**Kick-off: racing quadcopter for school fleets**

A chain of drone-racing schools runs its own fleets, flies them all day with beginners and pays for every crash. It wants a small racing quadcopter with a pilot's camera, GPS, and lights that tell nose from tail at dusk. Its own bench staff must be able to keep it flying. We plan 3,000 a year.

What it must do:

- 250 mm class, measured motor to motor on the diagonal.
- Stand ready to fly, propellers free to turn, in a rack bay 350 x 350 mm and 170 mm high.
- Weigh no more than 600 g with its battery. Carry a 60 g recording camera on top, and still have thrust of 2.5 times the total weight.
- Fly gently for 0.19 h at a mean 120 W, without the recording camera. Reach 60 km/h.
- Take the schools' present packs: 11.1 V, 2,200 mAh, 25C, 105 x 34 x 22 mm, XT60 plug. Packs are changed without tools.
- Let the pilot's camera be set anywhere from level to at least 20° up.
- Survive a 5 g landing that comes down on two feet, with the recording camera aboard.
- Work in dry weather from 0 to 35 °C, in dust and cut grass.
- Keep 5.8 GHz video within 25 mW. Control is on 2.4 GHz.
- Accept flight boards with the 30.5 mm hole square and motors with the 16 x 19 mm M3 cross, which the schools stock.
- Let a motor, its electronics or whatever carries it be replaced with hand tools and no soldering.

The selling price should be 390 euros without the battery, and crash spares must be cheap enough to use daily.

We are a model-aircraft maker with our own lathes, mills, routers, printers and electronics line. Suppliers nearby mould plastics and rubber, cast, stamp, extrude, bend tube and sheet, heat-treat, plate and anodise.

# The design

**What a school day does to it**

I allow 530 g ready to fly. With the recording camera that is 590 g, or 5.8 N, so each rotor hovers at 1.45 N. Thrust of 2.5 times the weight means 3.6 N a rotor, and I aim for 4.5 N. A 5 g landing is 0.59 x 9.81 x 5 = 29 N, or 14.5 N on each of two feet. Crashes will exceed both, so the parts that stick out must be separate and cheap.

A single X-shaped frame plate would be the lightest start, but it would measure about 207 x 197 mm and be scrapped by one broken tip. I use four arms. The front arm fits in about 84 x 63 mm of sheet. All its holes go straight through, so the same plate turned over serves the other side, and two patterns make all four arms.

The rotors stand at x = ±91 and y = ±86 mm, which gives a diagonal of 250 mm. The body is a stack: a 2 mm bottom plate, moulded side rails 9 mm high, then the 3 mm arms. M2 bolts run from the arm tops through the rails into press nuts in the plate, so they squeeze the plastic and don't rely on threads in it.

The pack could ride on top, but the recording camera needs that place, and the pack's centre would rise from about 30 to 78 mm. I put it between the rails, sliding in from the tail. The bay is 36.4 mm wide and 24.6 mm high, which leaves room for the 34 x 22 mm pack and its strap. A buttress on each rail, faced with foam, stops it in front. The rails are arched at the strap so that a finger can reach it.

That arch makes the rail's weakest section. The front rotors' 9 N, 66 mm ahead of it, bend the body by about 0.6 N m. Plate and rails resist as a couple about 9 mm apart, so each rail carries some 33 N on 11 mm², or 3 MPa. Passing 4.5 N of shear across half the 25 mm opening adds about 6 MPa of bending. A 5 g landing on the two front feet, 29 N at 42 mm ahead, at most doubles the first figure and triples the second, to about 25 MPa in all.

**Laminate for the price**

All four plate patterns are routed, because outlines can change without tooling. Carbon-epoxy is the stiff choice, but it costs several times as much as phenolic laminate, and arms are the spare the schools will use most. The price aim decides for phenolic. It also insulates, which suits controllers and plugs that lie against it.

At steady full thrust strength is ample. The rear arm is weakest at the inner end of its light strip's notch: 4.5 N x 48 mm on a section 24 x 3 mm gives 6 MPa, against about 100 MPa for phenolic laminate in bending. Fatigue from the ringing described next is still to be tested. Stiffness is the cost. Taken as a strip 70 mm long and 24 mm wide, at 7 GPa, the arm bends about 1.4 mm at full thrust; carbon at 50 GPa would bend 0.2 mm. With about 28 g at its tip it would ring near 55 Hz, below the rotor's hover speed of roughly 165 Hz, so each start passes through it. Rubber posts under the flight board help. If tuning fails, carbon sheet of the same thickness fits the same outlines, but it would ring near 147 Hz, close to hover, and it conducts; its thickness and insulation must be worked out first.

**Four rotors, each on a 12 A controller**

I choose two-blade propellers of 135 mm diameter and 76 mm pitch. At 18,500 rpm the pitch speed is 18,500 / 60 x 0.076 = 23 m/s, or 84 km/h, which leaves margin for slip. For 4.5 N the ideal power is about 52 W; at 65 % efficiency it is 80 W, or 0.041 N m. A 2,100 rpm/V motor gives 0.0045 N m per ampere, so 10 A yields 0.045 N m before iron losses. The motor is rated at 0.04 N m, with 0.05 N m at peak, so full throttle is for bursts. A full pack drives it to about 11.3 A, only 6 % under the controller's 12 A; this must be measured, and the throttle capped if it runs higher. A 152 mm propeller of the same shape and speed would need about 1.8 times the torque, too much for a 12 A controller.

The propeller sits directly on the shaft, driven by two flats and held by a self-locking M2 nut. Two 3 x 8 x 3 mm bearings carry the rotor. Its pull goes through clip and shim into the lower bearing, which pushes against a step in the base; 4.5 N is small beside a static rating above 100 N. I buy the wound stator and magnets, and turn base, bell, ring and shaft, so that a bent rotor can be replaced without the stator. The foot uses the 16 x 19 cross.

**Skin, feet and eyes**

At 3,000 a year small moulds pay, and they serve the price better than printing. Rails, pods, tail walls and propellers are PA6-GF30. Legs are unfilled PA6, which gives before it breaks. On the last 5.8 mm of a foot, 1.8 mm thick and 9.2 mm wide, 14.5 N makes 17 MPa. Canopy, shell, cowl and fairings are PC-ABS for knocks; the GPS housing and aerial mounts are ASA for sun.

The camera hangs between the cheeks of a folded aluminium bracket. Hard nylon washers hold its angle by friction. A lip stops it at level, and the canopy stops the lens at 25°.

The two receiver aerials reach 104 mm from their sockets. Upright they would end at 178 mm, above the rack's limit. Leaned out at 45° they end at 148 mm.

**One board as the deck**

The battery's current has to reach four corners. Loose distribution wiring takes room and hand soldering, so the deck itself is a circuit board with power planes, carrying the XT60 socket and a fuse for each arm. The tail cowl's shroud holds that socket, to keep bending off its solder. Peak current is about 46 A, against 55 A from the pack and 60 A for the connector.

Each controller is screwed under its arm. The phase leads drop through a slot under the motor to bullet plugs, and a three-wire harness plugs in at both ends. Its slot in the arm is open toward the root, so the arm slides off its wires. Lamp leads lie in notches in the rails. The transmitter is a bought 25 mW unit.

**Building it and opening it again**

Motors, controllers and strips go on the arms first. Bracket, camera, rails, legs and lamps go on the bottom plate, then the arms, pods and tail walls. The deck is built aside and lowered on, followed by canopy, top plate, GPS housing and fairings. The motors are then tried bare, and the plug is pulled before any propeller goes on, as a motor that starts unbidden would swing a blade at the builder. Propellers come next, then the pack, and its plug goes in last.

A motor comes off with its screws and plugs; a controller is also taped at its inner end. An arm takes longer: dowels enter it 1.3 mm from above and below, so the upper body must be unscrewed and raised before it slides out.

**Check against the brief**

- Class: met, 250 mm.
- Rack bay: met without guards, to be measured with them. Turning propellers sweep 317 x 307 mm of the 350 x 350; height is 148 mm of 170.
- Mass: 530 g by estimate without guards; to be weighed with them.
- Thrust with recording camera: 18 / 5.8 = 3.1 times the weight by estimate, or 18 / (0.66 x 9.81) = 2.8 if guards and pack bring the craft to 600 g; to be tested. Tape alone could let the camera drop on people, so an 8 mm hook-and-loop strap runs under the top plate and up through two slots round it. Transmitter and receiver leave room for the strap only about 12 mm behind the camera's middle; its hold is to be tested.
- Flight time: 24.4 Wh / 120 W = 0.20 h, so 0.19 h is met only by using 93 % of the pack. Stopping at 80 % gives 0.16 h, a miss; the mean power is to be tested with guards on. Will the buyer accept 0.16 h, or a pack of 0.19 x 120 / 0.8 = 28.5 Wh, about 30 g heavier than today's 170 g?
- 60 km/h: to be tested.
- Pack and tool-free change: met; 34 x 22 mm slides into 36.4 x 24.6, and strap and plug open by hand.
- Camera angle: met, 0 to 25° where 20° is asked.
- 5 g landing: 17 MPa at the foot's end and at most 25 MPa in the rails, or 19 and 28 MPa if the craft grows to 600 g. Moist PA6 yields near 40 MPa and PA6-GF30 breaks near 100, but the whole leg, its screws and the arch's sharp corners are to be tested.
- Dry weather, dust and grass: to be tested, with the pack at 0 °C too. The windings are open to the propeller's air, which cools them but lets grass in; if it jams a rotor, the bell's windows must be screened. I estimate a 70 K rise at full throttle, about 105 °C on a 35 °C day.
- Radio: control met, with a 2.4 GHz receiver. Video isn't shown: a bought 25 mW transmitter leaves nothing for its tolerance or, if the limit is on radiated power, for antenna gain. Measure it with its antenna, and fit a weaker unit if it exceeds 25 mW.
- Lights: to be tested at dusk. Lamps and arm strips all have grey covers, so white LEDs in front and red ones behind tell nose from tail; red covers would make the front strips glow red too.
- Stocked boards and motors: both hole patterns met. A stocked flight board also needs leads that match our ten-way ribbon socket, receiver and GPS; we supply them as a set, made up for the boards that the schools name. A stocked motor needs our bullet plugs on its leads and its own propeller, as ours fits only our shaft.
- Repair without soldering: met with our own spare motors, though arms are slow; missed with a stocked motor, whose leads need plugs soldered on first. Plugs that crimp on with a hand tool will come with our spares once they have passed a test at 12 A.
- Price and crash spares: not costed; both must be before release. Phenolic plates, two arm patterns and moulded covers serve it.

Some weak spots stay open. The front blades pass only about 3.5 mm above the side pods, where I would like 5, so the pods' ridge must come down 1.5 mm. The propellers are unguarded; disarming or lost radio stops them, and pulling the battery plug is the only hard stop. With beginners I can't accept that: a hand at the plug has 2 x 91 - 135 = 47 mm between the rear blades. Guards on the arms must keep fingers off, fit the rack bay and weigh at most 40 g together, as a heavier pack would take 30 of the 70 g left. Until then this need is missed. A hoop round each rotor would pass over pods, canopy feet and tail walls, which come off upward, and an arm's tip has room only for the motor's own screws. Still to be worked out are a fixing that lets the hoop come off first, cover against fingers from above, and what both cost in thrust and in the arms' ringing. There is no current sensor, so the low-battery buzzer relies on voltage; its 10.2 V setting must be tried against the pack's sag under load.

The model that follows has no guards yet. They and the test of the camera strap hold up its release, and so do the other open tests, the pods' lower ridge, the costing, the leads, the crimped plugs and the buyer's answer on the pack.

design.py (build123d, millimetres) builds the pieces and their assembly, and ends with product, the parts list, where each made piece names the folder of its shop programs. Its other words: bodies: what moves as one, the first standing still; joins: how the copies of a body hold; joints: a tree, each at 0 in the pose drawn; holds_by: the pair that keeps a setting, or hand, or load; stops: copies that meet at the end of a range; cables: drawn only; order: each copy with the way it comes from, and how far; show: about six seconds of the product at work; yearly: how many are made in a year; spec: the ratings, loads, sizes and flows of such a product; drives: what moves each axis; tools: tool points with their payload; balances: it walks, flies, swims or balances. Part 1 of 3:

FILE: design.py
"""The nose points to -y and the craft's left side to +x. Handed pieces are drawn for the left side;
frame and body pieces are drawn on the craft's own centre lines and floor."""
import math
from functools import cache

from build123d import *


# Levels above the floor
PLATE_Z, PLATE_T = 17, 2
RAIL_Z = PLATE_Z + PLATE_T
ARM_Z, ARM_T = 28, 3
ARM_TOP = ARM_Z + ARM_T
DECK_TOP, DECK_T = 46.5, 1.6
DECK_Z = DECK_TOP - DECK_T
ROOF_TOP, ROOF_T = 67, 1.5
ROOF_Z = ROOF_TOP - ROOF_T

# Mouldings and their screws
WALL, DRAFT = 1.3, 1
M2, M2_CLEAR, M2_PILOT, M3, M3_CLEAR = 2, 2.2, 1.6, 3, 3.2
BOSS_D, PILOT_DEPTH, GLUE_GAP = 4.6, 6.6, 0.08
DOWEL_D, DOWEL_HOLE, DOWEL_H = 4, 4.1, 1.3  # hollow dowels round the screws, by which rails, pods and tail walls sit in the arms
PEG_D, PEG_HOLE, RAIL_PEGS = 2.8, 2.9, [(23.4, -93), (24.6, 36)]  # under each rail, in a hole and a slot of the bottom plate
NUT_HOLE, NUT_SHANK, NUT_FLANGE = 3, (3.04, 0.9), (4.2, 1.2)  # press nuts: diameters and heights
CUTTER_R = 1.3  # inside corners of routed plates

# Rotor axes
MOTOR_X, MOTOR_Y = 91, 86
BLADE_ANGLE = 45
MOTOR_HOLES = [(8, 45), (9.5, 135), (8, 225), (9.5, 315)]  # radius, angle: the standard 16 x 19 M3 motor cross
TIP_R, TIP_BLEND, SHAFT_RELIEF = 12.5, 8, 8
LEAD_SLOT = (-9.4, 6, 4.6)  # middle, length and width of the phase leads' way under the motor

# Arms
FRONT_ARM = [(20, -40.3, 1), (26, -40.3, 3), (41, -70, CUTTER_R), (70, -70, 30)]
FRONT_ARM_NOSE = [(85, -93.8), (48, -103.4, 0.5), (36.8, -103.2, 0.5), (36.8, -99.8, CUTTER_R), (20, -99.8, 1)]
REAR_ARM = [(18.4, 23.5, 1), (40, 23.5, 2), (67.6, 44.9, 60)]
REAR_ARM_TAIL = [(69.6, 77.6), (46.5, 61.8), (32.4, 61.2, CUTTER_R), (32.2, 65.3, 0.5), (18.4, 65.3, 1)]
ROOT_BOLTS, EAR_BOLT = [(33.4, -70.8), (33.4, -89.3), (30, 42)], (40, 29.6)
FOOT_BOLT, TAIL_BOLT = (29.2, -95), (22.5, 60.5)
POD_SCREWS, WALL_SCREW = [(25.3, -83.3), (23.4, -49)], (22.2, 27)
FRONT_WAY, REAR_WAY = (25.6, -74.5, 90), (27.7, 30.6, 90)  # x, y, angle of the harness slots
WAY_L, WAY_W, THROAT_W = 8.4, 5, 3
FRONT_MOTOR_ANGLE, REAR_MOTOR_ANGLE = -17, 46
FRONT_ESC, REAR_ESC = (71.5, -80.3, 0), (71, 65.4, 43)  # x, y, angle
ESC_BOLT = 5.5
FRONT_STRIP, REAR_STRIP = (61.4, -97.6, 14.6), (58, 69.5, 214.5)
STRIP_L, STRIP_W, STRIP_H, STRIP_BOARD_T, STRIP_TAB = 28, 4.4, 3.5, 0.8, (9, 4)
STRIP_SLANT, FLUTES, FLUTE_PITCH, FLUTE_DEPTH = 1.4, 19, 1.2, 0.15

# Top plate, deck and bottom plate: the left half of each outline
TONGUE_W, TONGUE_Y, CANOPY_REAR = 9.3, -38.5, -29
ROOF = [(TONGUE_W, TONGUE_Y, 1), (TONGUE_W, CANOPY_REAR + 0.6, CUTTER_R), (11.7, CANOPY_REAR + 0.6), (18.6, 4.5, 10), (18.6, 71.6, 18.5)]
COWL_SCREW, RECEIVER_SCREW, HOLDER_BOLT = (12.7, 39), (6.6, 18), (5.6, 31.7)
POSTS, POST_D, POST_THREAD, POST_DRILL, M2_TAP = [(6.5, -35), (6.5, -49.5)], 4.5, 5, 6, 1.6
AERIAL_WAY_X, AERIAL_WAY_D = 8.4, 1.4
CAMERA_STRAP_AT, CAMERA_STRAP_W = (14, 4), 8  # the recording camera's strap passes between transmitter and receiver
MAST_Y, SMA_HOLE = 55, 6.5  # hole for the SMA socket's 1/4-36 thread
SOCKET_Y, DECK_REAR, DECK_FRONT = 49, 65, -59.2
SHROUD_W, SHROUD_T, SHROUD_Y = 8.9, 1, (51, 62)  # half width, wall, front and rear of the cowl's shroud round the battery socket
DECK = [(13.5, DECK_FRONT, 1), (13.5, -43.5), (16.2, -28.5), (20.2, -15), (23.9, -2), (25.3, 6), (25.3, 29), (21.8, 36), (20.7, 51), (19.2, 56),
        (19.2, DECK_REAR, 0.6), (SHROUD_W + 0.2, DECK_REAR, 0.6), (SHROUD_W + 0.2, SOCKET_Y, 0.8)]
SHELL_SCREW, SHELL_BOSS_D, SHELL_BOSS_H = (15.5, -17.4), 4.2, 6  # screwed from below, so that no nut stands over the cells
OSD_SCREW, OSD_HEADER, KEY_WAY = (7, -22), 14.5, 3.2
PLATE = [(18.4, -86.6, 3), (18.4, -99.6, 1), (36.4, -99.6, 1), (36.4, -67.2, 1.5), (31.6, -66.9, CUTTER_R), (31.6, -56, 3), (23.6, -42, 5),
         (21, -39, 3), (21, 1, 3), (24, 4, 3),
         (24, 23, 3), (32, 29, 3), (35.4, 35, 3), (33.2, 44.4, 3), (31.6, 47, 3), (31.6, 64, 1), (20, 64, 1), (17.6, 61.4, CUTTER_R), (13, 65.2, 2)]
PLATE_WINDOWS = [(-56, 24, 24), (28, 20, 14)]  # y, width, length
PLATE_SLOT = (12.5, -18, 2.6, 38)  # x, y, width, length
STRAP_Y, STRAP_W, STRAP_T, STRAP_RECESS = -20, 12, 0.8, 0.5  # where the sides are open, so that a finger lifts its loop

# Side rail and legs
RAIL_IN, RAIL_FRONT, RAIL_REAR, RAIL_CREST = 18.2, -100, 65.5, 29.8  # the bay keeps this half width to its mouth, for packs to 35 wide
PACK, PACK_FRONT = (34, 105, 22), -47
PAD, PAD_R, PAD_AT = (8, 15, 2), 1, (13.2, 28)  # foam pads before the pack: width, height, thickness; corners; x, z
STOP_Y, STOP_TOP, STOP_WALL = PACK_FRONT - PAD[2], 36, 1.5  # each rail's buttress before the pack
STOP = [(8.8, STOP_Y), (RAIL_IN + 0.4, STOP_Y), (RAIL_IN + 0.4, STOP_Y - 13), (8.8, STOP_Y - 2)]
RAIL_SPINE = [(RAIL_IN, -72), (20.8, -72), (20.8, 0), (RAIL_IN + 5.8, 4), (RAIL_IN + 5.8, 26), (20.8, 26), (20.8, 62), (RAIL_IN, 62)]
RAIL_BOXES = [[(RAIL_IN, RAIL_FRONT), (36.2, RAIL_FRONT), (36.2, -66.7), (RAIL_IN, -66.7)],
              [(RAIL_IN, -57.1), (30, -57.1), (23.4, -42), (RAIL_IN, -38)],
              [(RAIL_IN, 24), (25.6, 24), (32, 28.6), (35.6, 35), (33, 44.6), (30.8, 48), (RAIL_IN, 48)],
              [(RAIL_IN, 57.6), (32, 57.6), (32, RAIL_REAR), (RAIL_IN, RAIL_REAR)]]
RAIL_EAR, EAR_T, EAR_BOSS = [(31.2, 28.6), (40.6, 26.8), (43, 29), (41.6, 32.4), (34, 33.4)], 2, 5.2
STRAP_WAY = [(RAIL_IN - 1, STRAP_Y - STRAP_W), *[(RAIL_IN + STRAP_RECESS, STRAP_Y + s * (STRAP_W / 2 + 0.5)) for s in (-1, 1)], (RAIL_IN - 1, STRAP_Y + STRAP_W)]
RAIL_ARCH = [(-39, RAIL_Z), (-31.5, 24.4), (-6.3, 24.4), (1.5, RAIL_Z)]
FRONT_LEG_Y, REAR_LEG_Y, LEG_W = -61.9, 52.8, 9.2
LEG = [(21, ARM_Z), (21, RAIL_Z), (33.6, RAIL_Z, 2), (33.6, 13.6), (54.5, 0), (74.2, 0), (74.2, 1.8), (68.4, 1.8), (32.8, ARM_Z)]
LEG_POCKETS = [[(39, 15.6), (47.7, 15.6), (39, 21.9)], [(35, 14.1), (50, 14.1), (53.7, 2)], [(51.6, 12.9), (67, 1.4), (55.2, 1.4)]]
LEG_ROOT, LEG_ROOT_WEB = [(34.9, 15.4), (48.3, 15.4), (33.3, 26.3), (33.3, 21.5)], 3.4  # the first pocket is shallow where the landing's load turns
LEG_WEB, LEG_SCREWS = 1.3, [23.6, 28.8]

# Side pods and tail walls
POD_OUT, POD_IN, POD_EAVES, POD_RIDGE, POD_TOP = 30.6, 20.2, 34, (25.2, 40), (13.7, DECK_TOP)
POD_REAR, POD_KNEE, POD_NOSE, POD_HIP, KNEE_R = -44, -59.3, -87.5, 3.2, 4
POD_PLAN = [(3, POD_NOSE), (POD_OUT, POD_NOSE), (POD_OUT, -58.5), (24.6, POD_REAR), (3, POD_REAR)]
LEDGE_IN, LEDGE_Y, LEDGE_T = 4, (-52.6, -46), 1.4
TAIL_WALL = [(20.9, 24), (20.9, 51), (RAIL_IN + 1.4, 56), (RAIL_IN + 1.4, DECK_REAR), (RAIL_IN, DECK_REAR), (RAIL_IN, 55.7), (19.3, 50.7), (19.3, 24)]
TAIL_FLANGE, FLANGE_T = [(19.3, 24), (24.7, 24), (24.7, 42), (25, DECK_REAR), *TAIL_WALL[4:7]], 1.5

# Fairing: height, front corner and rear corner of its outer face
FAIRING = [(19.6, (25.5, 7.5), (25.5, 19.3)), (45, (26, -1.7), (33.2, 28.6)), (ROOF_Z, (18.9, 5), (18.9, 48.5))]
FAIRING_T, FAIRING_SCREW, FAIRING_SEAT = 1.4, (13.6, 22.4), 26
TAB_W, TAB_T, FRONT_TAB_Y = 5, 1.2, 11.5  # under the top plate; the rear tab is clamped by the cowl's screw

# Canopy: its crease (x, y, z) and its rim (x, y, z), from the roof down to the feet
CANOPY = [((11.1, -57, ROOF_TOP), (13.4, -57, 61.2)), ((11, -61.5, 66.9), (13.1, -60.8, 61.2)), ((10.2, -67, 66.3), (12.1, -65.2, 60.9)),
          ((9.2, -73, 64.6), (10.6, -70.2, 59.4)), ((8.6, -79.4, 61), (9.5, -75.2, 56.5)), ((9, -86.2, 54.5), (9.8, -80.8, 50.9)),
          ((11.3, -92.7, 46.2), (12.2, -86.2, 43.6)), ((14.9, -96.9, 39.4), (16.7, -89.8, 37.3)), ((19.3, -99, 34.4), (21.3, -91.3, 33.5)),
          ((24.6, -99.6, ARM_TOP), (26.6, -91.8, ARM_TOP))]
CANOPY_T = ROOF_T
LENS_NOTCH = [(8.4, 40.6), (12, 36.2), (21, ARM_TOP)]
NOTCH_TOP = 47.5
FOOT = [(23, -99.9), (34.6, -99.9, 2.4), (34.6, -91.5, 2.4), (23, -91.5)]

# Body shell and tail cowl
VENT_BOX, MID_CASE = (12.9, -59, -27.4), (11.5, -28.8, -1)  # half width, front, rear
VENT_TOP = CANOPY[0][1][2] - 0.3  # clear of the canopy's rim
VENTS, VENT_PITCH, VENT_FIRST, VENT_L, VENT_W, VENT_ANGLE = 6, 3.8, (-35, 53.5), 11.6, 1.3, 70
CASE_SLOTS, CASE_SLOT_Z = [-22, -9], 62
LEAD_WAY = (6, 3)  # width and height, for the camera's lead
USB_Y, USB_WINDOW, USB_TONGUE = -8, (11, 7.6), (1, 9.3)  # the left wall's window for a micro-USB plug, and the board's tongue behind it
SHELL_FLANGE, SHELL_FLANGE_T = [(11, -20), (17.8, -20), (22.2, -2.6), (20.6, -0.4), (11, -1.2)], 1.8
DUCT, DUCT_L, DUCT_W, DUCT_TOP = (18.2, -7.5, 76), 13.6, 3.9, 52
DUCT_CELLS, CELL_PITCH, CELL_D = 4, 2.8, 1.5
COWL_FRONT = 38.2
COWL_FOOT = [(15.7, 36), (14.6, 46), (12.8, 54), (10.4, 61), (6, 64.2), (0, 64.9)]
COWL_RIM = [(17.3, 36), (17.3, 47), (16.6, 56.5), (13, 64), (7, 69.3), (0, 70.9)]

# GPS housing
GPS_W, GPS_REAR, GPS_CORNER, GPS_NOSE, GPS_TOP, GPS_T = 10.3, -30.5, -55.2, -58.2, 75.5, 1.2
GPS_CROWN, GPS_CROWN_TOP, GPS_SCREW_Y = (8.5, -33.3, -52, -53.6), 79.5, -55.7
GPS_BOARD, GPS_PATCH, GPS_Y, GPS_WAY = (17, 19, 1), (12, 12, 4), -42.3, (9, 4.4, 0.8)  # the way passes a 7 x 3 plug
GPS_BEZEL, GPS_VENT, GPS_VENT_Z = (0.5, 0.3), (7, 1.3), 70.7
GPS_Z = GPS_CROWN_TOP - GPS_T - GPS_PATCH[2] - GPS_BOARD[2]  # the module hangs in the cap, and comes off with it

# Aerials
SOCKET_AT, AERIAL_ANGLE = (10.4, 6.7), 45
EAR_TOP, EAR_W, SOCKET_D, SPIGOT_D, SPIGOT_L = 6, 5.8, 5.5, 3.2, 2.4
SLEEVE_L, TUBE_D, TUBE_WALL, TUBE_START, AERIAL_L = 14.6, 2, 0.4, 3, 104
MUSHROOM_R, MUSHROOM_SEAM, MUSHROOM_TOP, CUP_R, CUP_FLOOR, NECK_Z, SMA_BODY = 15.2, 77, 82.5, 14.4, 71.6, 69.4, 8

# Lamps
TAIL_R = 8.6
HEAD_LAMP, TAIL_LAMP = (27.2, 20), (RAIL_IN + TAIL_R, 23.6)  # x, z
HEAD_SCREW, HEAD_WAY, TAIL_WAY, LAMP_WAY = (5.6, 3.2), (-1.9, 5.6), (3.4, 1.2), (4, 2.2)  # the ways pass the leads' plugs
HEAD_BORE, TAIL_BORE, LAMP_FLOOR, LAMP_BOARD_T, PRY_W = 19.4, 12.8, 1.2, 0.8, 3
HEAD_LENS, TAIL_LENS = (20.8, 4.4, 3.6), (14.2, 5.4, 3.4)  # diameter, seat's height, rise

# Camera
CAMERA_Y, CAMERA_Z, CAMERA_W, CAMERA_H, CAMERA_BODY = -78, 33.2, 28.6, 19.6, (-7, 9)
LENS_D, LENS_FROM, LENS_TO, LENS_THREAD, LENS_RIBS = 15.2, 20.6, 28.4, 12, 16  # M12 x 0.5 lens mount
LENS_GROOVE = 23.6
TILT, LIP_W, LIP_H = 25, 10, CAMERA_Z - CAMERA_H / 2 - RAIL_Z
BRACKET_T, BRACKET_W, BRACKET_BEND, BRACKET_BOLT, DAMPER_T = 1.2, 8, 1.5, (9, -79), 1.2  # hard friction washers, clamped by the pivots

# Motor, from the arm's top: a 2204 outrunner, 12 teeth and 14 poles
BELL_D, RING_T, RING_Z, RING_TOP, RIM_TOP, PROP_SEAT = 26, 0.8, 3.5, 9, 9.9, 13
GUTTER, GUTTER_R, GUTTER_DEPTH = 11.6, 1.25, 0.4  # inside the rim
WINDOWS, WINDOW = 8, [(3.4, 0, 0.8), (7.2, -2.1, 5), (10.9, -2.6, 0.8), (10.9, 2.6, 0.8), (7.2, 2.1, 5)]
STATOR_D, STACK, STACK_Z, TEETH, POLES, AIR_GAP = 22, 4, 4.2, 12, 14, 0.2
MAGNET_Z, MAGNET_H, MAGNET_ARC = 4, 4.2, 20
NOTCH_W, NOTCH_H, RING_PRESS = 4.3, 0.8, 0.04  # the bell's spigot has a notch for each magnet, and centres the ring
BASE_T, LOBE_R, TUBE_OD, SHOULDER_D, STEP_D = 3, 2.7, 9.6, 11, 6.9
BEARING_BORE, BEARING_OD, BEARING_W, BEARING_SEAT, TUBE_TOP = 3, 8, 3, 7.99, 9  # MR83ZZ
BALL_CIRCLE, BALL_D = 5.2, 1.3
SHAFT_D, SHAFT_END, COLLAR_D, COLLAR_TOP = BEARING_BORE - 0.005, -2, 4.2, 10.6  # the journal is g5, and slides into its bearings
BELL_BORE, BELL_LEAD, PRESS = 3.5, 0.15, 0.03
LEAD_IN = 0.3
SHIM_T, CLIP_T, CLIP_GROOVE = 0.5, 0.6, 2.3  # DIN 988 shim, chosen to set the end play, and DIN 6799 clip
DRIVE_D, FLATS_ACROSS, FLATS_Z, DRIVE_H, HUB_PLAY = 3.4, 2.4, 12.9, 1.6, 0.1
NUT_H, STUD_PITCH, HUB_BORE = 2.8, 0.4, 2.05  # the round cap is an M2 nut with a nylon insert, tightened to 0.15 N m

# Propeller. Each row of the blade: radius, leading and trailing edge (across), height of the chord's middle, thickness
HUB_D, HUB_H, PROP_R, CAMBER = 6.8, 3.2, 67.5, 0.035
STUD_TOP, THREAD_END = PROP_SEAT + HUB_H + NUT_H + 0.3, PROP_SEAT + HUB_H - 1.5 * STUD_PITCH
PROP_PITCH, STEEPEST, ROOT_TWIST = 76, 0.5, 0.038  # a true helix, eased into the hub: it takes 10 A at full throttle
EDGE_T = 0.6  # a land that the melt fills
BLADE = [(1.6, 2.6, -2.6, 1.4, 1.7), (5.5, 4.8, -4.4, 1.4, 1.8), (11, 6.6, -6.1, 1.4, 1.7), (20, 7.3, -7.2, 1.4, 1.5),
         (32, 6.9, -7.2, 1.4, 1.4), (45, 6.1, -6.7, 1.3, 1.3), (57, 5.2, -6.2, 1.1, 1.2), (68, 4.2, -5.8, 0.8, 1.1)]
BLADE_TIP = [(PROP_R - 0.1, -6.5), (65.6, -0.6), (62.4, 3.7), (56, 5.8)]

# Electrics
ESC_L, ESC_W, ESC_EAR, ESC_T, BLOCK_H, BULLET_PITCH = 28, 15, 3.3, 1, 2.4, 2.4
ESC_SLEEVE, HARNESS_PITCH, SOCKET_L, SOCKET_W, PLUG_L = (-21.5, -4.7), 2.6, 5, 8.4, 2.5
FC_Y, FC_W, FC_HOLES, FC_T, FC_POST = 18, 36, 30.5, 1.6, 7  # the standard 30.5 mm flight board pattern, on M2 dampers
FC_Z = DECK_TOP + FC_POST
MAT, MAT_T, MAT_Y, VTX_Y = (20, 60, 3), 0.5, -11, -14
GUARD, GUARD_T, GUARD_Y, GUARD_HOLE, GUARD_SLOT = (22, 80, 3), 0.8, -4, 4.6, (11, 3)
PACK_TOP = RAIL_Z + MAT_T + PACK[2]
XT60_W, XT60_H, XT60_PITCH, XT60_PIN, XT60_CUP, CUP_L = 15.6, 8.2, 7.2, 3.5, 4.5, 4  # standard XT60 faces
XT60_PLUS = -1  # the side of the square edge, which is plus; the chamfered edge is minus
XT60_Z = DECK_TOP + XT60_CUP / 2
BOOT_Y, BOOT_L, BOOT_RISE, BOOT_T, PACK_WIRE = 69, 12, 1.4, 1.15, 2.2
BOOT_GRIP = CUP_L + 0.4  # the boot's flanks run straight over the solder cups, and give the fingers their hold
FRONT_SOCKET, REAR_SOCKET = (7.6, -56, 0), (21.8, 17, 90)  # under the deck: x, y, and the way from the signal pin to the plus pin
CAMERA_JACK, VIDEO_JACK, RIBBON_JACK = (0, -53.6), (0, -31), (0, 31)  # on the main board
GPS_JACK, RADIO_JACK, FC_RIBBON_JACK = (-5.4, -14.6), (-14.4, -7.4), (0, 14.6)  # on the flight board
RIBBON = ["+5V", "GND", "OSD_TX", "OSD_RX", "BUZZER", "M1", "M2", "M3", "M4", "VSENSE"]  # pin to pin, the same on both boards
LIGHT_JACK = (-25, 6.6)  # one at each edge under a controller, for a lamp and a strip

MIN = (Align.CENTER, Align.CENTER, Align.MIN)
MAX = (Align.CENTER, Align.CENTER, Align.MAX)
SIDES = (1, -1)
UP, DOWN, AHEAD, ASTERN = (0, 0, 1), (0, 0, -1), (0, -1, 0), (0, 1, 0)


def both(points):
    """The points and their mirror images on the right side."""
    return [(s * p[0], *p[1:]) for p in points for s in SIDES]


def whole(half):
    """A symmetric outline from its left half."""
    return [*half, *[(-p[0], *p[1:]) for p in half[::-1] if p[0]]]


def polar(radius, angle, about=(0, 0)):
    return about[0] + radius * math.cos(math.radians(angle)), about[1] + radius * math.sin(math.radians(angle))


def spot(place, z=0):
    """The location of (x, y, angle)."""
    return Pos(place[0], place[1], z) * Rot(0, 0, place[2])


def profile(points):
    """A face through (x, y) corners; a third number rounds its corner."""
    turn = sum(a[0] * b[1] - b[0] * a[1] for a, b in zip(points, [*points[1:], points[0]]))
    face = Face(Wire.make_polygon([p[:2] for p in (points if turn > 0 else points[::-1])]))
    for x, y, *radius in points:
        if radius:
            face = face.fillet_2d(radius[0], [face.vertices().sort_by_distance((x, y, 0))[0]])
    return face


def rectangle(x0, x1, y0, y1):
    return [(x0, y0), (x1, y0), (x1, y1), (x0, y1)]


def inset(points, by):
    """The outline moved inward, with mitred corners."""
    corners = [Vector(*p[:2]) for p in points]
    hand = math.copysign(1, sum(a.cross(b).Z for a, b in zip(corners, [*corners[1:], corners[0]])))
    moved = []
    for k, corner in enumerate(corners):
        a, b = (Vector(0, 0, hand).cross(v.normalized()) for v in (corner - corners[k - 1], corners[(k + 1) % len(corners)] - corner))
        moved.append(tuple(corner + (a + b) * (by / (1 + a.dot(b))))[:2])
    return moved


def drafted(points, z0, z1, draft=DRAFT, on=Plane.XY):
    """A prism that narrows from z0 to z1 by its draft; a third number rounds its corner."""
    narrow = [(*q, *p[2:]) for p, q in zip(points, inset(points, abs(z1 - z0) * math.tan(math.radians(draft))))]
    return Solid.make_loft([on.offset(z) * profile(outline).outer_wire() for outline, z in ((points, z0), (narrow, z1))], ruled=True)


def boss(at, z0, z1, d=BOSS_D):
    """A round boss that narrows from z0 to z1."""
    height = abs(z1 - z0)
    return Solid.make_cone(d / 2, d / 2 - height * math.tan(math.radians(DRAFT / 2)), height, Plane((*at, z0), z_dir=(0, 0, z1 - z0)))


def dowel(at, z0, z1, d=DOWEL_D):
    """A locating pin from z0 to z1, with a lead-in at its tip."""
    height = abs(z1 - z0)
    return Plane((*at, z0), z_dir=(0, 0, z1 - z0)) * turned([(0, 0), (d / 2, 0), (d / 2, height - 0.5), (d / 2 - 0.15, height), (0, height)])


def pin(at, way, d, length):
    return Solid.make_cylinder(d / 2, length, Plane(at, z_dir=way))


def cored(mouth, way, d, depth):
    """A moulded hole, which narrows from its mouth to d."""
    return Solid.make_cone(d / 2 + depth * math.tan(math.radians(0.6 * DRAFT)), d / 2, depth, Plane(mouth, z_dir=way))


def turned(points):
    """A solid of revolution about z through (radius, height) corners."""
    return Solid.revolve(Plane.XZ * profile(points), 360, Axis.Z)


def tangent(point, centre, radius, hand):
    """Where the line from a point touches a circle."""
    dx, dy = point[0] - centre[0], point[1] - centre[1]
    return polar(radius, math.degrees(math.atan2(dy, dx) + hand * math.acos(radius / math.hypot(dx, dy))), centre)


def mirrored(piece):
    with BuildPart() as other:
        add(piece)
        mirror(about=Plane.YZ, mode=Mode.REPLACE)
    return other.part


# ---------------------------------------------------------------- laminate frame

def arm_holes(motor, esc, bolts, dowels):
    """The drilled holes of an arm: x, y, diameter."""
    return [*[(*polar(r, motor[2] + a, motor), M3_CLEAR) for r, a in MOTOR_HOLES],
            *[(*polar(ESC_BOLT, esc[2] + s * 90, esc), M2_CLEAR) for s in SIDES], *[(*p, M2_CLEAR) for p in bolts], *[(*p, DOWEL_HOLE) for p in dowels]]


def strip_outline(by=0.0, radius=0.5):
    """A light strip's plan, moved inward; its ends slant toward the arm."""
    outer, inner = inset(whole([(STRIP_L / 2, -STRIP_W / 2), (STRIP_L / 2 - STRIP_SLANT, STRIP_W / 2)]), by)[:2]
    return whole([(*outer, radius), (*inner, CUTTER_R + 0.1 - by)])


def arm(outline, motor, esc, strip, way, bolts, dowels, blend=None):
    with BuildPart() as plate:
        with BuildSketch() as plan:
            add(profile(outline))
            with Locations(motor[:2]):
                Circle(TIP_R)
            if blend:
                fillet(plan.vertices().sort_by_distance(blend)[0], TIP_BLEND)
            with Locations(spot(strip)):  # notch for the light strip
                add(profile(whole([(STRIP_L / 2 + STRIP_SLANT + 0.1, -1.5 * STRIP_W), strip_outline(-0.1)[1]])), mode=Mode.SUBTRACT)
            with Locations(spot(motor)):
                Circle(SHAFT_RELIEF / 2, mode=Mode.SUBTRACT)
                with Locations((LEAD_SLOT[0], 0)):
                    RectangleRounded(*LEAD_SLOT[1:], CUTTER_R + 0.2, mode=Mode.SUBTRACT)
            with Locations(spot(way)):
                SlotOverall(WAY_L, WAY_W, mode=Mode.SUBTRACT)
                with Locations(((WAY_L - WAY_W) / 2, 0)):  # open to the root, so that the arm slides off its harness
                    Rectangle(THROAT_W, way[0], align=(Align.CENTER, Align.MIN), mode=Mode.SUBTRACT)
        extrude(amount=ARM_T)
        for x, y, d in arm_holes(motor, esc, bolts, dowels):
            with Locations((x, y, ARM_T)):
                Hole(d / 2)
    return plate.part


FRONT_MOTOR, REAR_MOTOR = (MOTOR_X, -MOTOR_Y, FRONT_MOTOR_ANGLE), (MOTOR_X, MOTOR_Y, REAR_MOTOR_ANGLE)


def make_front_arm():
    """Turned over, the same plate is the right arm."""
    outline = [*FRONT_ARM, tangent(FRONT_ARM[-1], FRONT_MOTOR, TIP_R, -1), *FRONT_ARM_NOSE]
    return arm(outline, FRONT_MOTOR, FRONT_ESC, FRONT_STRIP, FRONT_WAY, [*ROOT_BOLTS[:2], FOOT_BOLT], POD_SCREWS, blend=FRONT_ARM_NOSE[0])


def make_rear_arm():
    outline = [*REAR_ARM, tangent(REAR_ARM[-1], REAR_MOTOR, TIP_R, 1), tangent(REAR_ARM_TAIL[0], REAR_MOTOR, TIP_R, -1), *REAR_ARM_TAIL]
    return arm(outline, REAR_MOTOR, REAR_ESC, REAR_STRIP, REAR_WAY, [ROOT_BOLTS[2], EAR_BOLT], [TAIL_BOLT, WALL_SCREW])


DOWELS = [TAIL_BOLT, *POD_SCREWS, WALL_SCREW]
FRAME_HOLES = [*ROOT_BOLTS, FOOT_BOLT, *DOWELS]
FRAME_NUTS = [*ROOT_BOLTS, FOOT_BOLT, TAIL_BOLT, BRACKET_BOLT]
LEG_HOLES = [(x, y) for y in (FRONT_LEG_Y, REAR_LEG_Y) for x in LEG_SCREWS]


def make_bottom_plate():
    with BuildPart() as plate:
        with BuildSketch():
            add(profile(whole(PLATE)))
            for y, width, length in PLATE_WINDOWS:
                with Locations((0, y)):
                    RectangleRounded(width, length, 3, mode=Mode.SUBTRACT)
            with Locations(*both([PLATE_SLOT[:2]])):
                SlotOverall(PLATE_SLOT[3], PLATE_SLOT[2], 90, mode=Mode.SUBTRACT)
            with Locations(*both([(RAIL_IN + STRAP_RECESS - PLATE_SLOT[2] / 2, STRAP_Y)])):
                SlotOverall(STRAP_W + 3, PLATE_SLOT[2], 90, mode=Mode.SUBTRACT)  # for the battery strap
            with Locations(*both(RAIL_PEGS[1:])):
                SlotOverall(PEG_HOLE + 2, PEG_HOLE, 90, mode=Mode.SUBTRACT)
        extrude(amount=PLATE_T)
        for holes, d in (([*POD_SCREWS, WALL_SCREW, *LEG_HOLES], M2_CLEAR), (FRAME_NUTS, NUT_HOLE), (RAIL_PEGS[:1], PEG_HOLE)):
            with Locations(*both(holes)):
                Cylinder(d / 2, PLATE_T, align=MIN, mode=Mode.SUBTRACT)
        with Locations(*both([OSD_SCREW])):  # for the key to the overlay board's screws
            Cylinder(KEY_WAY / 2, PLATE_T, align=MIN, mode=Mode.SUBTRACT)
    return plate.part


def make_top_plate():
    with BuildPart() as plate:
        extrude(profile(whole(ROOF)), ROOF_T)
        with Locations(*both([COWL_SCREW, RECEIVER_SCREW, HOLDER_BOLT, POSTS[0]])):
            Cylinder(M2_CLEAR / 2, ROOF_T, align=MIN, mode=Mode.SUBTRACT)
        with Locations(*both([(AERIAL_WAY_X, HOLDER_BOLT[1])])):
            Cylinder(AERIAL_WAY_D / 2, ROOF_T, align=MIN, mode=Mode.SUBTRACT)
        with Locations((0, MAST_Y)):
            Cylinder(SMA_HOLE / 2, ROOF_T, align=MIN, mode=Mode.SUBTRACT)
        with BuildSketch():
            with Locations(*both([CAMERA_STRAP_AT])):
                SlotOverall(CAMERA_STRAP_W + 2, PLATE_SLOT[2], 90)
        extrude(amount=ROOF_T, mode=Mode.SUBTRACT)
    return plate.part


def make_deck_post():
    length = ROOF_Z - DECK_TOP
    with BuildPart() as post:
        Cylinder(POST_D / 2, length, align=MIN)
        chamfer(post.edges().filter_by(GeomType.CIRCLE), 0.2)
        with Locations(Plane.XY, Plane((0, 0, length), z_dir=DOWN)):
            Cylinder(M2_TAP / 2, POST_DRILL, align=MIN, mode=Mode.SUBTRACT)
            Cylinder(M2 / 2, POST_THREAD, align=MIN, mode=Mode.SUBTRACT)
    return post.part


# ---------------------------------------------------------------- moulded chassis

def rail_pilots():
    """Pilot holes for the lamps and the fairing: mouth, direction, depth."""
    return [*[((HEAD_LAMP[0] + s * HEAD_SCREW[0], RAIL_FRONT, HEAD_LAMP[1] + HEAD_SCREW[1]), (0, 1, 0), 4.6) for s in SIDES],
            ((TAIL_LAMP[0], RAIL_REAR, TAIL_LAMP[1]), (0, -1, 0), 4.6), ((RAIL_SPINE[3][0], *FAIRING_SCREW), (-1, 0, 0), 4.6)]


def rail_bores():
    """The frame screws' holes, which are widest where the screw enters."""
    return [cored((*at, RAIL_Z), UP, M2_CLEAR, ARM_Z + DOWEL_H - RAIL_Z) if at in DOWELS else cored((*at, ARM_Z), DOWN, M2_CLEAR, ARM_Z - RAIL_Z)
            for at in FRAME_HOLES]


def battery_stop():
    """A hollow buttress that stands on the bottom plate."""
    with BuildPart() as stop:
        add(drafted(STOP, RAIL_Z, STOP_TOP, DRAFT / 2))
        with BuildSketch(Plane.YZ):
            add(profile([(STOP_Y - 2, STOP_TOP), (STOP_Y - 8, ARM_Z), (STOP_Y - 14, ARM_Z), (STOP_Y - 14, STOP_TOP)]))
        extrude(amount=RAIL_IN + 1, mode=Mode.SUBTRACT)
        add(drafted([(*p, 0.5) for p in inset(STOP, STOP_WALL)[:3]], STOP_TOP, RAIL_Z + WALL, DRAFT / 2), mode=Mode.SUBTRACT)
    return stop.part


@cache
def make_left_rail():
    """A ribbed beam between bottom plate and arms; the legs' tenons lie in its two gaps."""
    floor, top = RAIL_Z + WALL, ARM_Z
    with BuildPart() as rail:
        for outline in (RAIL_SPINE, *RAIL_BOXES):
            add(drafted(outline, RAIL_Z, top, DRAFT / 2))
        add(drafted(rectangle(RAIL_IN + 0.08, 20.72, FRONT_ARM[0][1] + 0.3, REAR_ARM[0][1] - 0.3), top, RAIL_CREST, 8))
        extrude(Plane.XY.offset(top - EAR_T) * profile(RAIL_EAR), EAR_T)
        rooms = [inset(RAIL_BOXES[0], WALL), inset(RAIL_BOXES[2], WALL), rectangle(29, 30.8, 59, RAIL_REAR - WALL), rectangle(25.2, 27.8, 58.8, 60.1),
                 rectangle(RAIL_IN + WALL, 24, 63.1, RAIL_REAR - 1.1),
                 [(RAIL_IN + WALL, -55.8), (28, -55.8), (26.4, -52.2), (RAIL_IN + WALL, -52.2)],
                 [(RAIL_IN + WALL, -45.8), (23.6, -45.8), (22.3, -42.9), (RAIL_IN + WALL, -40.8)],
                 *[rectangle(RAIL_IN + 2.7, RAIL_IN + 4.4, y0, y1) for y0, y1 in ((4.5, FAIRING_SCREW[0] - 2), (FAIRING_SCREW[0] + 2, 22.7))]]
        for outline in rooms:
            add(drafted(outline, top, floor, DRAFT / 2), mode=Mode.SUBTRACT)
        for at in FRAME_HOLES:
            add(boss(at, RAIL_Z, top, 5))
        add([*[dowel(at, top, top + DOWEL_H) for at in DOWELS], *[dowel(at, RAIL_Z, RAIL_Z - 1.6, PEG_D) for at in RAIL_PEGS], battery_stop()])
        for x0, x1 in ((RAIL_IN + 0.5, HEAD_LAMP[0] - HEAD_SCREW[0] + 1.9), (HEAD_LAMP[0] + HEAD_SCREW[0] - 1.9, 35.5)):
            add(drafted(rectangle(x0, x1, RAIL_FRONT + 0.5, RAIL_FRONT + 5.6), RAIL_Z, top, DRAFT / 2))  # pads for the headlamp's screws
        with BuildSketch(Plane.YZ):
            add(profile(RAIL_ARCH))
        extrude(amount=30, mode=Mode.SUBTRACT)
        add(drafted(STRAP_WAY, RAIL_CREST, RAIL_Z, DRAFT / 2), mode=Mode.SUBTRACT)
        cable_ways = [rectangle(34, 37, FRONT_ESC[1] - 3.6, FRONT_ESC[1] + 3.6), [(33.4, 34.4), (37, 35.4), (35.6, 40.4), (32, 39.4)],
                      rectangle(HEAD_LAMP[0] + HEAD_WAY[0] - 1.3, HEAD_LAMP[0] + HEAD_WAY[0] + 1.3, RAIL_FRONT - 1, RAIL_FRONT + 2),
                      rectangle(29.1, 33, 59.4, 62.2), rectangle(29.1, 30.7, 63, RAIL_REAR + 1)]
        for outline in cable_ways:
            add(drafted(outline, top, top - 4.2, DRAFT), mode=Mode.SUBTRACT)
        add(rail_bores(), mode=Mode.SUBTRACT)
        add(boss(EAR_BOLT, top, top - EAR_BOSS, 4.2))
        add(cored((*EAR_BOLT, top), DOWN, M2_PILOT, EAR_BOSS), mode=Mode.SUBTRACT)
        for mouth, way, depth in rail_pilots():
            add(cored(mouth, way, M2_PILOT, depth), mode=Mode.SUBTRACT)
    return rail.part


def make_right_rail():
    return mirrored(make_left_rail())


def make_leg():
    """An I-section truss, with a tenon that lies between bottom plate and arm."""
    tenon = rectangle(LEG[0][0] + WALL, LEG_SCREWS[1] + 1.9, RAIL_Z + WALL, ARM_Z - WALL)
    with BuildPart() as leg:
        add(drafted(LEG, 0, LEG_W / 2, DRAFT / 2, Plane.XZ))
        add(drafted(LEG_ROOT, LEG_W / 2, LEG_ROOT_WEB / 2, DRAFT, Plane.XZ), mode=Mode.SUBTRACT)
        for pocket in LEG_POCKETS:
            add(drafted(pocket, LEG_W / 2, LEG_WEB / 2, DRAFT, Plane.XZ), mode=Mode.SUBTRACT)
        add(drafted(tenon, LEG_W / 2, 2, DRAFT, Plane.XZ), mode=Mode.SUBTRACT)
        mirror(about=Plane.XZ)
        add([cored((x, 0, RAIL_Z), UP, M2_PILOT, ARM_Z - RAIL_Z) for x in LEG_SCREWS], mode=Mode.SUBTRACT)
    return leg.part


def pod_body(wall=0.0):
    """The pod's outer shape, or the room that a wall leaves inside it."""
    (ridge_x, ridge_z), (top_x, top_z) = POD_RIDGE, POD_TOP
    low, eaves, ridge = ARM_TOP - wall, (POD_OUT + 2.7 - wall, POD_EAVES - 3 - 0.45 * wall), (ridge_x - 0.45 * wall, ridge_z - 1.05 * wall)
    with BuildPart() as body:
        with BuildSketch(Plane.XZ.offset(-POD_REAR)):  # the buttress that rises to the deck
            with BuildLine():
                ThreePointArc(ridge, (19.6 - 0.4 * wall, 43.6 - wall), (top_x - wall, top_z - 0.65 * wall))
                Polyline((top_x - wall, top_z - 0.65 * wall), (top_x - wall, low - 3), (eaves[0], low - 3), eaves, ridge)
            make_face()
        extrude(amount=POD_REAR - POD_KNEE + KNEE_R + 1)
        knee = [(0, POD_NOSE), (ridge_x + wall, POD_NOSE), (ridge_x + wall, POD_KNEE + wall, KNEE_R + wall), (0, POD_KNEE + wall)]
        add(drafted(knee, top_z + 1, low - 4, DRAFT / 2), mode=Mode.SUBTRACT)
        peak = (ridge_x, eaves[1] + (ridge[1] - eaves[1]) * (eaves[0] - ridge_x) / (eaves[0] - ridge[0]))
        roof = [(POD_IN + wall + 0.1, POD_EAVES - 0.45 * wall), (POD_IN + wall, low - 3), (eaves[0], low - 3), eaves, peak]
        extrude(Plane.XZ.offset(-POD_KNEE - 2) * profile(roof), POD_KNEE + 2 - POD_NOSE)
        hip = [(POD_NOSE + wall, POD_EAVES - 2 - 0.3 * wall), (POD_NOSE + wall + 1.25 * POD_HIP, ridge_z + 2 - 0.3 * wall),
               (POD_NOSE - 1, ridge_z + 2), (POD_NOSE - 1, POD_EAVES - 2)]
        extrude(Plane.YZ * profile(hip), 40, mode=Mode.SUBTRACT)
        plan = inset(POD_PLAN, wall)
        if wall:  # the room runs out under the buttress's rear edge
            plan = [*plan[:3], (plan[3][0] - 1.05, plan[3][1] + 2.5), (plan[4][0], plan[4][1] + 2.5)]
        add(drafted(plan, low, top_z + 1), mode=Mode.INTERSECT)
    return body.part


@cache
def make_left_pod():
    """Carries the front of the deck and covers the harness."""
    ledge_z = DECK_Z - LEDGE_T
    with BuildPart() as pod:
        add(pod_body())
        add(pod_body(WALL), mode=Mode.SUBTRACT)
        for at in POD_SCREWS:
            add(boss(at, ARM_TOP + 14, ARM_TOP, 4.4) & pod_body(WALL / 2))
        extrude(Plane.XY.offset(ledge_z) * profile(rectangle(LEDGE_IN, 16.4, *LEDGE_Y)), LEDGE_T)
        extrude(Plane.XY.offset(DECK_Z) * profile(rectangle(POD_TOP[0], 15.5, *LEDGE_Y)), 0.7)
        for at, depth in zip(POD_SCREWS, (PILOT_DEPTH, 8)):
            add(dowel(at, ARM_TOP, ARM_TOP - DOWEL_H))
            add(cored((*at, ARM_TOP - DOWEL_H), UP, M2_PILOT, depth + DOWEL_H), mode=Mode.SUBTRACT)
        with Locations((*POSTS[1], ledge_z)):
            Cylinder(M2_CLEAR / 2, LEDGE_T, align=MIN, mode=Mode.SUBTRACT)
    return pod.part


def make_right_pod():
    return mirrored(make_left_pod())


def wall_pilots():
    """The tail wall's boss takes a screw from below and one from above."""
    middle = (ARM_TOP + DECK_Z) / 2
    return [cored((*WALL_SCREW, z), way, M2_PILOT, abs(middle - z)) for z, way in ((ARM_TOP - DOWEL_H, UP), (DECK_Z, DOWN))]


@cache
def make_left_tail_wall():
    """A side of the battery bay, which carries the rear of the deck."""
    with BuildPart() as wall:
        add(drafted(TAIL_FLANGE, ARM_TOP, ARM_TOP + FLANGE_T, DRAFT / 2))
        add(drafted(TAIL_WALL, ARM_TOP, DECK_Z, DRAFT / 2))
        add(boss(WALL_SCREW, ARM_TOP, DECK_Z))
        add([dowel(at, ARM_TOP, ARM_TOP - DOWEL_H) for at in (WALL_SCREW, TAIL_BOLT)])
        add([*wall_pilots(), pin((*TAIL_BOLT, ARM_TOP - DOWEL_H), UP, M2_CLEAR, DOWEL_H + FLANGE_T)], mode=Mode.SUBTRACT)
    return wall.part


def make_right_tail_wall():
    return mirrored(make_left_tail_wall())


# ---------------------------------------------------------------- covers

@cache
def make_left_fairing():
    rows = [Wire.make_polygon([(*front, z), (*rear, z), (rear[0] - FAIRING_T, rear[1], z), (front[0] - FAIRING_T, front[1], z)]) for z, front, rear in FAIRING]
    rail_face = RAIL_SPINE[3][0]
    with BuildPart() as fairing:
        add(Solid.make_loft(rows, ruled=True))
        add(pin((rail_face, *FAIRING_SCREW), (1, 0, 0), BOSS_D, FAIRING_SEAT - rail_face))
        add(cored((FAIRING_SEAT + 1, *FAIRING_SCREW), (-1, 0, 0), BOSS_D + 0.2, 1), mode=Mode.SUBTRACT)
        for x, y in ((15.6, FRONT_TAB_Y), (COWL_SCREW[0] - TAB_W / 2, COWL_SCREW[1])):
            extrude(Plane.XY.offset(ROOF_Z - TAB_T) * profile([(x, y + TAB_W / 2 - 0.1), (x, y - TAB_W / 2 + 0.1), (18.5, y - TAB_W / 2), (18.5, y + TAB_W / 2)]), TAB_T)
        add(cored((*COWL_SCREW, ROOF_Z), DOWN, M2_CLEAR, TAB_T), mode=Mode.SUBTRACT)
        for z in (DECK_Z - 1.5, DECK_TOP + 0.3):  # jaws on the deck's edge
            extrude(Plane.XY.offset(z) * profile([(23.7, 4), (26.1, 4), (26.8, 8), (24.2, 8)]), 1.2)
        add(pin((rail_face, *FAIRING_SCREW), (1, 0, 0), M2_CLEAR, 4), mode=Mode.SUBTRACT)
    return fairing.part


def make_right_fairing():
    return mirrored(make_left_fairing())


def canopy_section(k, wall):
    """Crease and rim of the canopy's section k, a wall's thickness inside the skin."""
    crease, rim = map(Vector, CANOPY[k])
    before, after = (Vector(CANOPY[i][0]) for i in (max(k - 1, 0), min(k + 1, len(CANOPY) - 1)))
    side = rim - crease
    across = wall / abs(side.cross(after - before).normalized().X)
    return crease + side * (wall / math.hypot(side.Y, side.Z)) - Vector(across, 0, 0), rim - Vector(across, 0, 0)


def canopy_wire(k):
    (crease, rim), (inner_crease, inner_rim) = canopy_section(k, 0), canopy_section(k, CANOPY_T)
    left = [crease, rim, inner_rim, inner_crease]
    return Wire.make_polygon([*left, *[Vector(-p.X, p.Y, p.Z) for p in left[::-1]]])


def lens_notch():
    shoulder, waist, foot = LENS_NOTCH
    with BuildSketch(Plane.XZ.offset(87)) as notch:
        with BuildLine():
            ThreePointArc(shoulder, (0, NOTCH_TOP), (-shoulder[0], shoulder[1]))
            for s in SIDES:
                ThreePointArc(*[(s * x, z) for x, z in LENS_NOTCH])
            Polyline(foot, (foot[0], foot[1] - 2), (-foot[0], foot[1] - 2), (-foot[0], foot[1]))
        make_face()
    return notch.sketch


def make_canopy():
    """An arch over the camera, forked round the lens into two feet."""
    with BuildPart() as canopy:
        add(Solid.make_loft([canopy_wire(k) for k in range(len(CANOPY))]))
        extrude(Face(canopy_wire(0)), CANOPY_REAR - CANOPY[0][0][1], dir=(0, 1, 0))
        extrude(lens_notch(), 15, mode=Mode.SUBTRACT)
        for s in SIDES:
            extrude(Plane.XY.offset(ARM_TOP) * profile([(s * p[0], *p[1:]) for p in FOOT]), FLANGE_T)
        with BuildSketch(Plane.XY.offset(ROOF_Z - 1)):
            add(profile(rectangle(-TONGUE_W - 0.3, TONGUE_W + 0.3, TONGUE_Y - 0.2, CANOPY_REAR + 1)))  # for the top plate's tongue
            with Locations(*both([POSTS[1]])):
                Circle(M2_CLEAR / 2)
            with Locations((0, GPS_Y)):
                RectangleRounded(*GPS_WAY)
        extrude(amount=CANOPY_T + 2, mode=Mode.SUBTRACT)
        with Locations(*both([(*FOOT_BOLT, ARM_TOP)])):
            Cylinder(M2_CLEAR / 2, FLANGE_T, align=MIN, mode=Mode.SUBTRACT)
    return canopy.part


def shell_vents():
    """The slots in each side of the body shell, as seen from the side."""
    with BuildSketch() as vents:
        with Locations(*[(VENT_FIRST[0] - k * VENT_PITCH, VENT_FIRST[1]) for k in range(VENTS)]):
            SlotOverall(VENT_L, VENT_W, VENT_ANGLE)
        with Locations(*[(y, CASE_SLOT_Z) for y in CASE_SLOTS]):
            SlotOverall(6, VENT_W)
    return Plane.YZ * vents.sketch


def usb_window():
    with BuildSketch(Plane.YZ) as window:
        with Locations((USB_Y, FC_Z + FC_T + 1.3)):
            RectangleRounded(*USB_WINDOW, 2)
    return window.sketch


def shell_room(wall, past):
    """The inside of the body shell, open at the top and toward the tail."""
    (box_w, box_front, box_rear), (case_w, case_front, case_rear) = VENT_BOX, MID_CASE
    return [drafted(inset(rectangle(-box_w, box_w, box_front, box_rear), wall), DECK_TOP, VENT_TOP, DRAFT / 2),
            drafted(rectangle(wall - case_w, case_w - wall, case_front - past, case_rear + past), DECK_TOP, ROOF_Z, DRAFT / 2)]


def make_body_shell():
    """The walls of the front electronics bay, with its vents and the two oval ducts."""
    with BuildPart() as shell:
        add(shell_room(0, 0))
        for s in SIDES:
            extrude(Plane.XY.offset(DECK_TOP) * profile([(s * x, y) for x, y in SHELL_FLANGE]), SHELL_FLANGE_T)
            with BuildSketch(Plane.XY.offset(DECK_TOP + SHELL_FLANGE_T)):
                with Locations((s * DUCT[0], DUCT[1])):
                    SlotOverall(DUCT_L, DUCT_W, s * DUCT[2])
            extrude(amount=DUCT_TOP - DECK_TOP - SHELL_FLANGE_T, taper=DRAFT)
            with BuildSketch(Plane.XY.offset(DUCT_TOP)):
                with Locations((s * DUCT[0], DUCT[1])):
                    SlotOverall(DUCT_L - 2.1, DUCT_W - 2.1, s * DUCT[2])
            extrude(amount=-1, taper=DRAFT, mode=Mode.SUBTRACT)
            for k in range(DUCT_CELLS):
                x, y = polar((k - (DUCT_CELLS - 1) / 2) * CELL_PITCH, DUCT[2], DUCT)
                add(cored((s * x, y, DUCT_TOP), DOWN, CELL_D, DUCT_TOP - DECK_TOP - SHELL_FLANGE_T), mode=Mode.SUBTRACT)
        add(shell_room(WALL, 1), mode=Mode.SUBTRACT)
        extrude(shell_vents(), 14, both=True, mode=Mode.SUBTRACT)
        extrude(usb_window(), 14, mode=Mode.SUBTRACT)
        add(drafted(rectangle(-LEAD_WAY[0] / 2, LEAD_WAY[0] / 2, VENT_BOX[1] - 1, VENT_BOX[1] + 2), DECK_TOP, DECK_TOP + LEAD_WAY[1]), mode=Mode.SUBTRACT)
        for at in both([SHELL_SCREW]):
            post = boss(at, DECK_TOP, DECK_TOP + SHELL_BOSS_H, SHELL_BOSS_D)
            add(post.fillet(1.2, post.edges().group_by(Axis.Z)[-1]))
            add(cored((*at, DECK_TOP), UP, M2_PILOT, SHELL_BOSS_H - 1), mode=Mode.SUBTRACT)
    return shell.part


def cowl_body(wall=0.0):
    """The tail cowl's outer shape, or the room inside it."""
    wires = []
    for half, z in ((COWL_FOOT, DECK_TOP), (COWL_RIM, ROOF_Z)):
        points = inset([(half[0][0], 30), *whole(half), (-half[0][0], 30)], wall)[1:-1]
        curve = Edge.make_spline([Vector(x, y, z) for x, y in points], parameters=list(range(len(points))))
        wires.append(Wire([curve, Edge.make_line(curve @ 1, curve @ 0)]))
    return Solid.make_loft(wires, ruled=True)

def cowl_mouth():
    """All that lies ahead of the cowl's front edge."""
    return Solid.extrude(Plane.YZ.offset(-40) * profile([(0, DECK_TOP), (COWL_FRONT, DECK_TOP), (COWL_FRONT + 0.3, ROOF_Z), (0, ROOF_Z)]), (80, 0, 0))


def shroud_bore(length=20):
    """The battery socket's room, which narrows toward its solder cups."""
    w, h = XT60_W / 2 + 0.03 + length * math.tan(math.radians(DRAFT / 2)), XT60_H / 2 + 0.03 + length * math.tan(math.radians(DRAFT / 2))
    return drafted(rectangle(-w, w, XT60_Z - h, XT60_Z + h), -SHROUD_Y[0] - length, -SHROUD_Y[0], DRAFT / 2, Plane.XZ)


def tab_seats():
    """Where the fairings' rear tabs lie between cowl and top plate."""
    x, y = COWL_SCREW
    return [drafted(rectangle(s * (x - TAB_W), s * 20, y - TAB_W, y + TAB_W / 2 + 0.2), ROOF_Z + 1, ROOF_Z - TAB_T) for s in SIDES]


def make_tail_cowl():
    """A boat-shaped wall on two columns; its shroud holds the battery socket all round, and keeps bending off the solder."""
    (x, y), reach = COWL_SCREW, XT60_H / 2 + SHROUD_T + 0.1
    with BuildPart() as cowl:
        add(cowl_body())
        add(cowl_body(WALL), mode=Mode.SUBTRACT)
        for s in SIDES:
            add(drafted(rectangle(s * x, s * 20, COWL_FRONT - 1, COWL_FRONT + 1.7), DECK_TOP, ROOF_Z, DRAFT / 2) & cowl_body(WALL / 2))
        add(cowl_mouth(), mode=Mode.SUBTRACT)
        add(drafted(rectangle(-SHROUD_W, SHROUD_W, SHROUD_Y[0], 72), DECK_TOP, XT60_Z + reach, DRAFT / 2) & cowl_body(WALL / 2))
        add(drafted(rectangle(-SHROUD_W, SHROUD_W, *SHROUD_Y), DECK_TOP, XT60_Z - reach, DRAFT / 2))
        for at in both([COWL_SCREW]):
            add(boss(at, DECK_TOP, ROOF_Z))
            add([cored((*at, DECK_TOP), UP, M2_PILOT, PILOT_DEPTH), cored((*at, ROOF_Z - TAB_T), DOWN, M2_PILOT, PILOT_DEPTH)], mode=Mode.SUBTRACT)
        add([shroud_bore(), *tab_seats()], mode=Mode.SUBTRACT)
    return cowl.part


def shield(half_width, rear, corner, nose, by, z):
    """The GPS housing's outline, square behind and bowed in front, moved inward."""
    w, rear, corner, nose = half_width - by, rear - by, corner + 0.65 * by, nose + by
    sides = Wire.make_polygon([(w, corner, z), (w, rear, z), (-w, rear, z), (-w, corner, z)], close=False)
    return Wire([*sides.edges(), Edge.make_three_point_arc((-w, corner, z), (0, nose, z), (w, corner, z))])


GPS_PLAN = (GPS_W, GPS_REAR, GPS_CORNER, GPS_NOSE)


def gps_panels(depth=3):
    """The sunk panel in each side of the GPS seat."""
    panel = Plane.YZ.offset(GPS_W - 0.3) * profile([(-35, 68.2), (-35, 74.6), (-53.5, 74.6), (-53.5, 72.6), (-49, 71.4), (-46, 68.2)])
    return [Solid.extrude(panel, (depth, 0, 0)), Solid.extrude(panel, (depth, 0, 0)).mirror(Plane.YZ)]


def gps_slots():
    """The notches in the seat's rear wall, for the cap's tabs."""
    return [Solid.extrude(Plane.XY.offset(GPS_TOP - 1.6) * profile(rectangle(s * 3.5, s * 8.3, GPS_REAR - 2, GPS_REAR + 1)), (0, 0, 2)) for s in SIDES]


def gps_vent(depth=3):
    """The slot in the seat's rear wall."""
    with BuildSketch(Plane.XZ.offset(WALL + 0.2 - GPS_REAR)) as slot:
        with Locations((0, GPS_VENT_Z)):
            RectangleRounded(*GPS_VENT, 0.3)
    return Solid.extrude(slot.sketch.face(), (0, depth, 0))


def make_gps_seat():
    floor = ROOF_TOP + GPS_T
    with BuildPart() as seat:
        add(Solid.make_loft([shield(*GPS_PLAN, 0.15, ROOF_TOP), shield(*GPS_PLAN, 0, GPS_TOP)], ruled=True))
        add(Solid.make_loft([shield(*GPS_PLAN, WALL + 0.15, floor), shield(*GPS_PLAN, WALL, GPS_TOP)], ruled=True), mode=Mode.SUBTRACT)
        add(boss((0, GPS_SCREW_Y), floor, GPS_TOP, 4))
        add([*gps_panels(), *gps_slots(), gps_vent()], mode=Mode.SUBTRACT)
        with BuildSketch(Plane.XY.offset(ROOF_TOP)):
            with Locations(*both(POSTS)):
                Circle(M2_CLEAR / 2)
            with Locations((0, GPS_Y)):
                RectangleRounded(*GPS_WAY)
        extrude(amount=GPS_T, mode=Mode.SUBTRACT)
        add(cored((0, GPS_SCREW_Y, GPS_TOP), DOWN, M2_PILOT, PILOT_DEPTH), mode=Mode.SUBTRACT)
    return seat.part


def make_gps_cap():
    lid = GPS_TOP + GPS_T
    with BuildPart() as cap:
        extrude(Face(shield(*GPS_PLAN, 0, GPS_TOP)), GPS_T, dir=(0, 0, 1))
        chamfer(cap.edges().group_by(Axis.Z)[-1], 0.3)
        extrude(Face(shield(*GPS_CROWN, 0, lid)), GPS_BEZEL[1], dir=(0, 0, 1))
        add(Solid.make_loft([shield(*GPS_CROWN, by, z) for by, z in ((GPS_BEZEL[0], lid), (1.3, GPS_CROWN_TOP - 0.4), (2, GPS_CROWN_TOP))], ruled=True))
        add(Solid.make_loft([shield(*GPS_CROWN, 0.7, GPS_TOP), shield(*GPS_CROWN, 2.3, GPS_CROWN_TOP - GPS_T)], ruled=True), mode=Mode.SUBTRACT)
        for s in SIDES:  # tabs in the seat's rear slots
            extrude(Plane.XY.offset(GPS_TOP - 1) * profile(rectangle(s * 3.7, s * 8.1, GPS_REAR - WALL, GPS_REAR - 0.2)), 1)
        add(pin((0, GPS_SCREW_Y, GPS_TOP), (0, 0, 1), M2_CLEAR, GPS_T), mode=Mode.SUBTRACT)
    return cap.part


# ---------------------------------------------------------------- aerials

def aerial_axis(side):
    """The mouth of one of the holder's sockets, with z along the rod."""
    return Plane((side * SOCKET_AT[0], 0, SOCKET_AT[1]), x_dir=(0, 1, 0),
                 z_dir=(side * math.cos(math.radians(AERIAL_ANGLE)), 0, math.sin(math.radians(AERIAL_ANGLE))))


def make_aerial_holder(drilled=True):
    x = HOLDER_BOLT[0]
    with BuildPart() as holder:
        for end in (-8.7, 6.5):
            loft([Plane.XZ * profile(rectangle(-5, 5, 0, 1.5)), Plane.XZ.offset(-end) * profile(rectangle(-4.85, 4.85, 0, 1.35))])
        for s in SIDES:
            axis = aerial_axis(s)
            extrude(profile([(s * 3.3, -EAR_W / 2, 0.6), (s * 10.2, -EAR_W / 2, 2), (s * 10.2, EAR_W / 2, 2), (s * 3.3, EAR_W / 2, 0.6)]), EAR_TOP)
            add(pin(axis.origin, -axis.z_dir, SOCKET_D, 4))
            extrude(Plane.XY.offset(EAR_TOP) * profile(rectangle(s * 3, s * (x + 1.85), -4, 4)), 4, mode=Mode.SUBTRACT)
            add([pin((s * x, 0, 0), UP, M2_CLEAR, EAR_TOP), pin((s * AERIAL_WAY_X, 0, 0), UP, AERIAL_WAY_D, EAR_TOP)], mode=Mode.SUBTRACT)
            if drilled:
                add(axis * turned([(0, 0), (SPIGOT_D / 2, 0), (SPIGOT_D / 2, -SPIGOT_L), (0, -SPIGOT_L - 0.3 * SPIGOT_D)]), mode=Mode.SUBTRACT)
    return holder.part


def make_aerial_sleeve():
    spigot, bore = SPIGOT_D / 2 - GLUE_GAP, TUBE_D / 2 + GLUE_GAP
    with BuildPart() as sleeve:
        add(turned([(0.65, 0.1 - SPIGOT_L), (spigot, 0.1 - SPIGOT_L), (spigot, 0), (2.7, 0), (2.7, 0.9), (2.4, 1.1), (2, SLEEVE_L),
                    (bore + 0.05, SLEEVE_L), (bore, TUBE_START), (0.65, TUBE_START)]))
    return sleeve.part


def make_aerial_tube():
    with BuildPart() as tube:
        Cylinder(TUBE_D / 2, AERIAL_L - TUBE_START, align=MIN)
        Cylinder(TUBE_D / 2 - TUBE_WALL, AERIAL_L - TUBE_START, align=MIN, mode=Mode.SUBTRACT)
    return tube.part
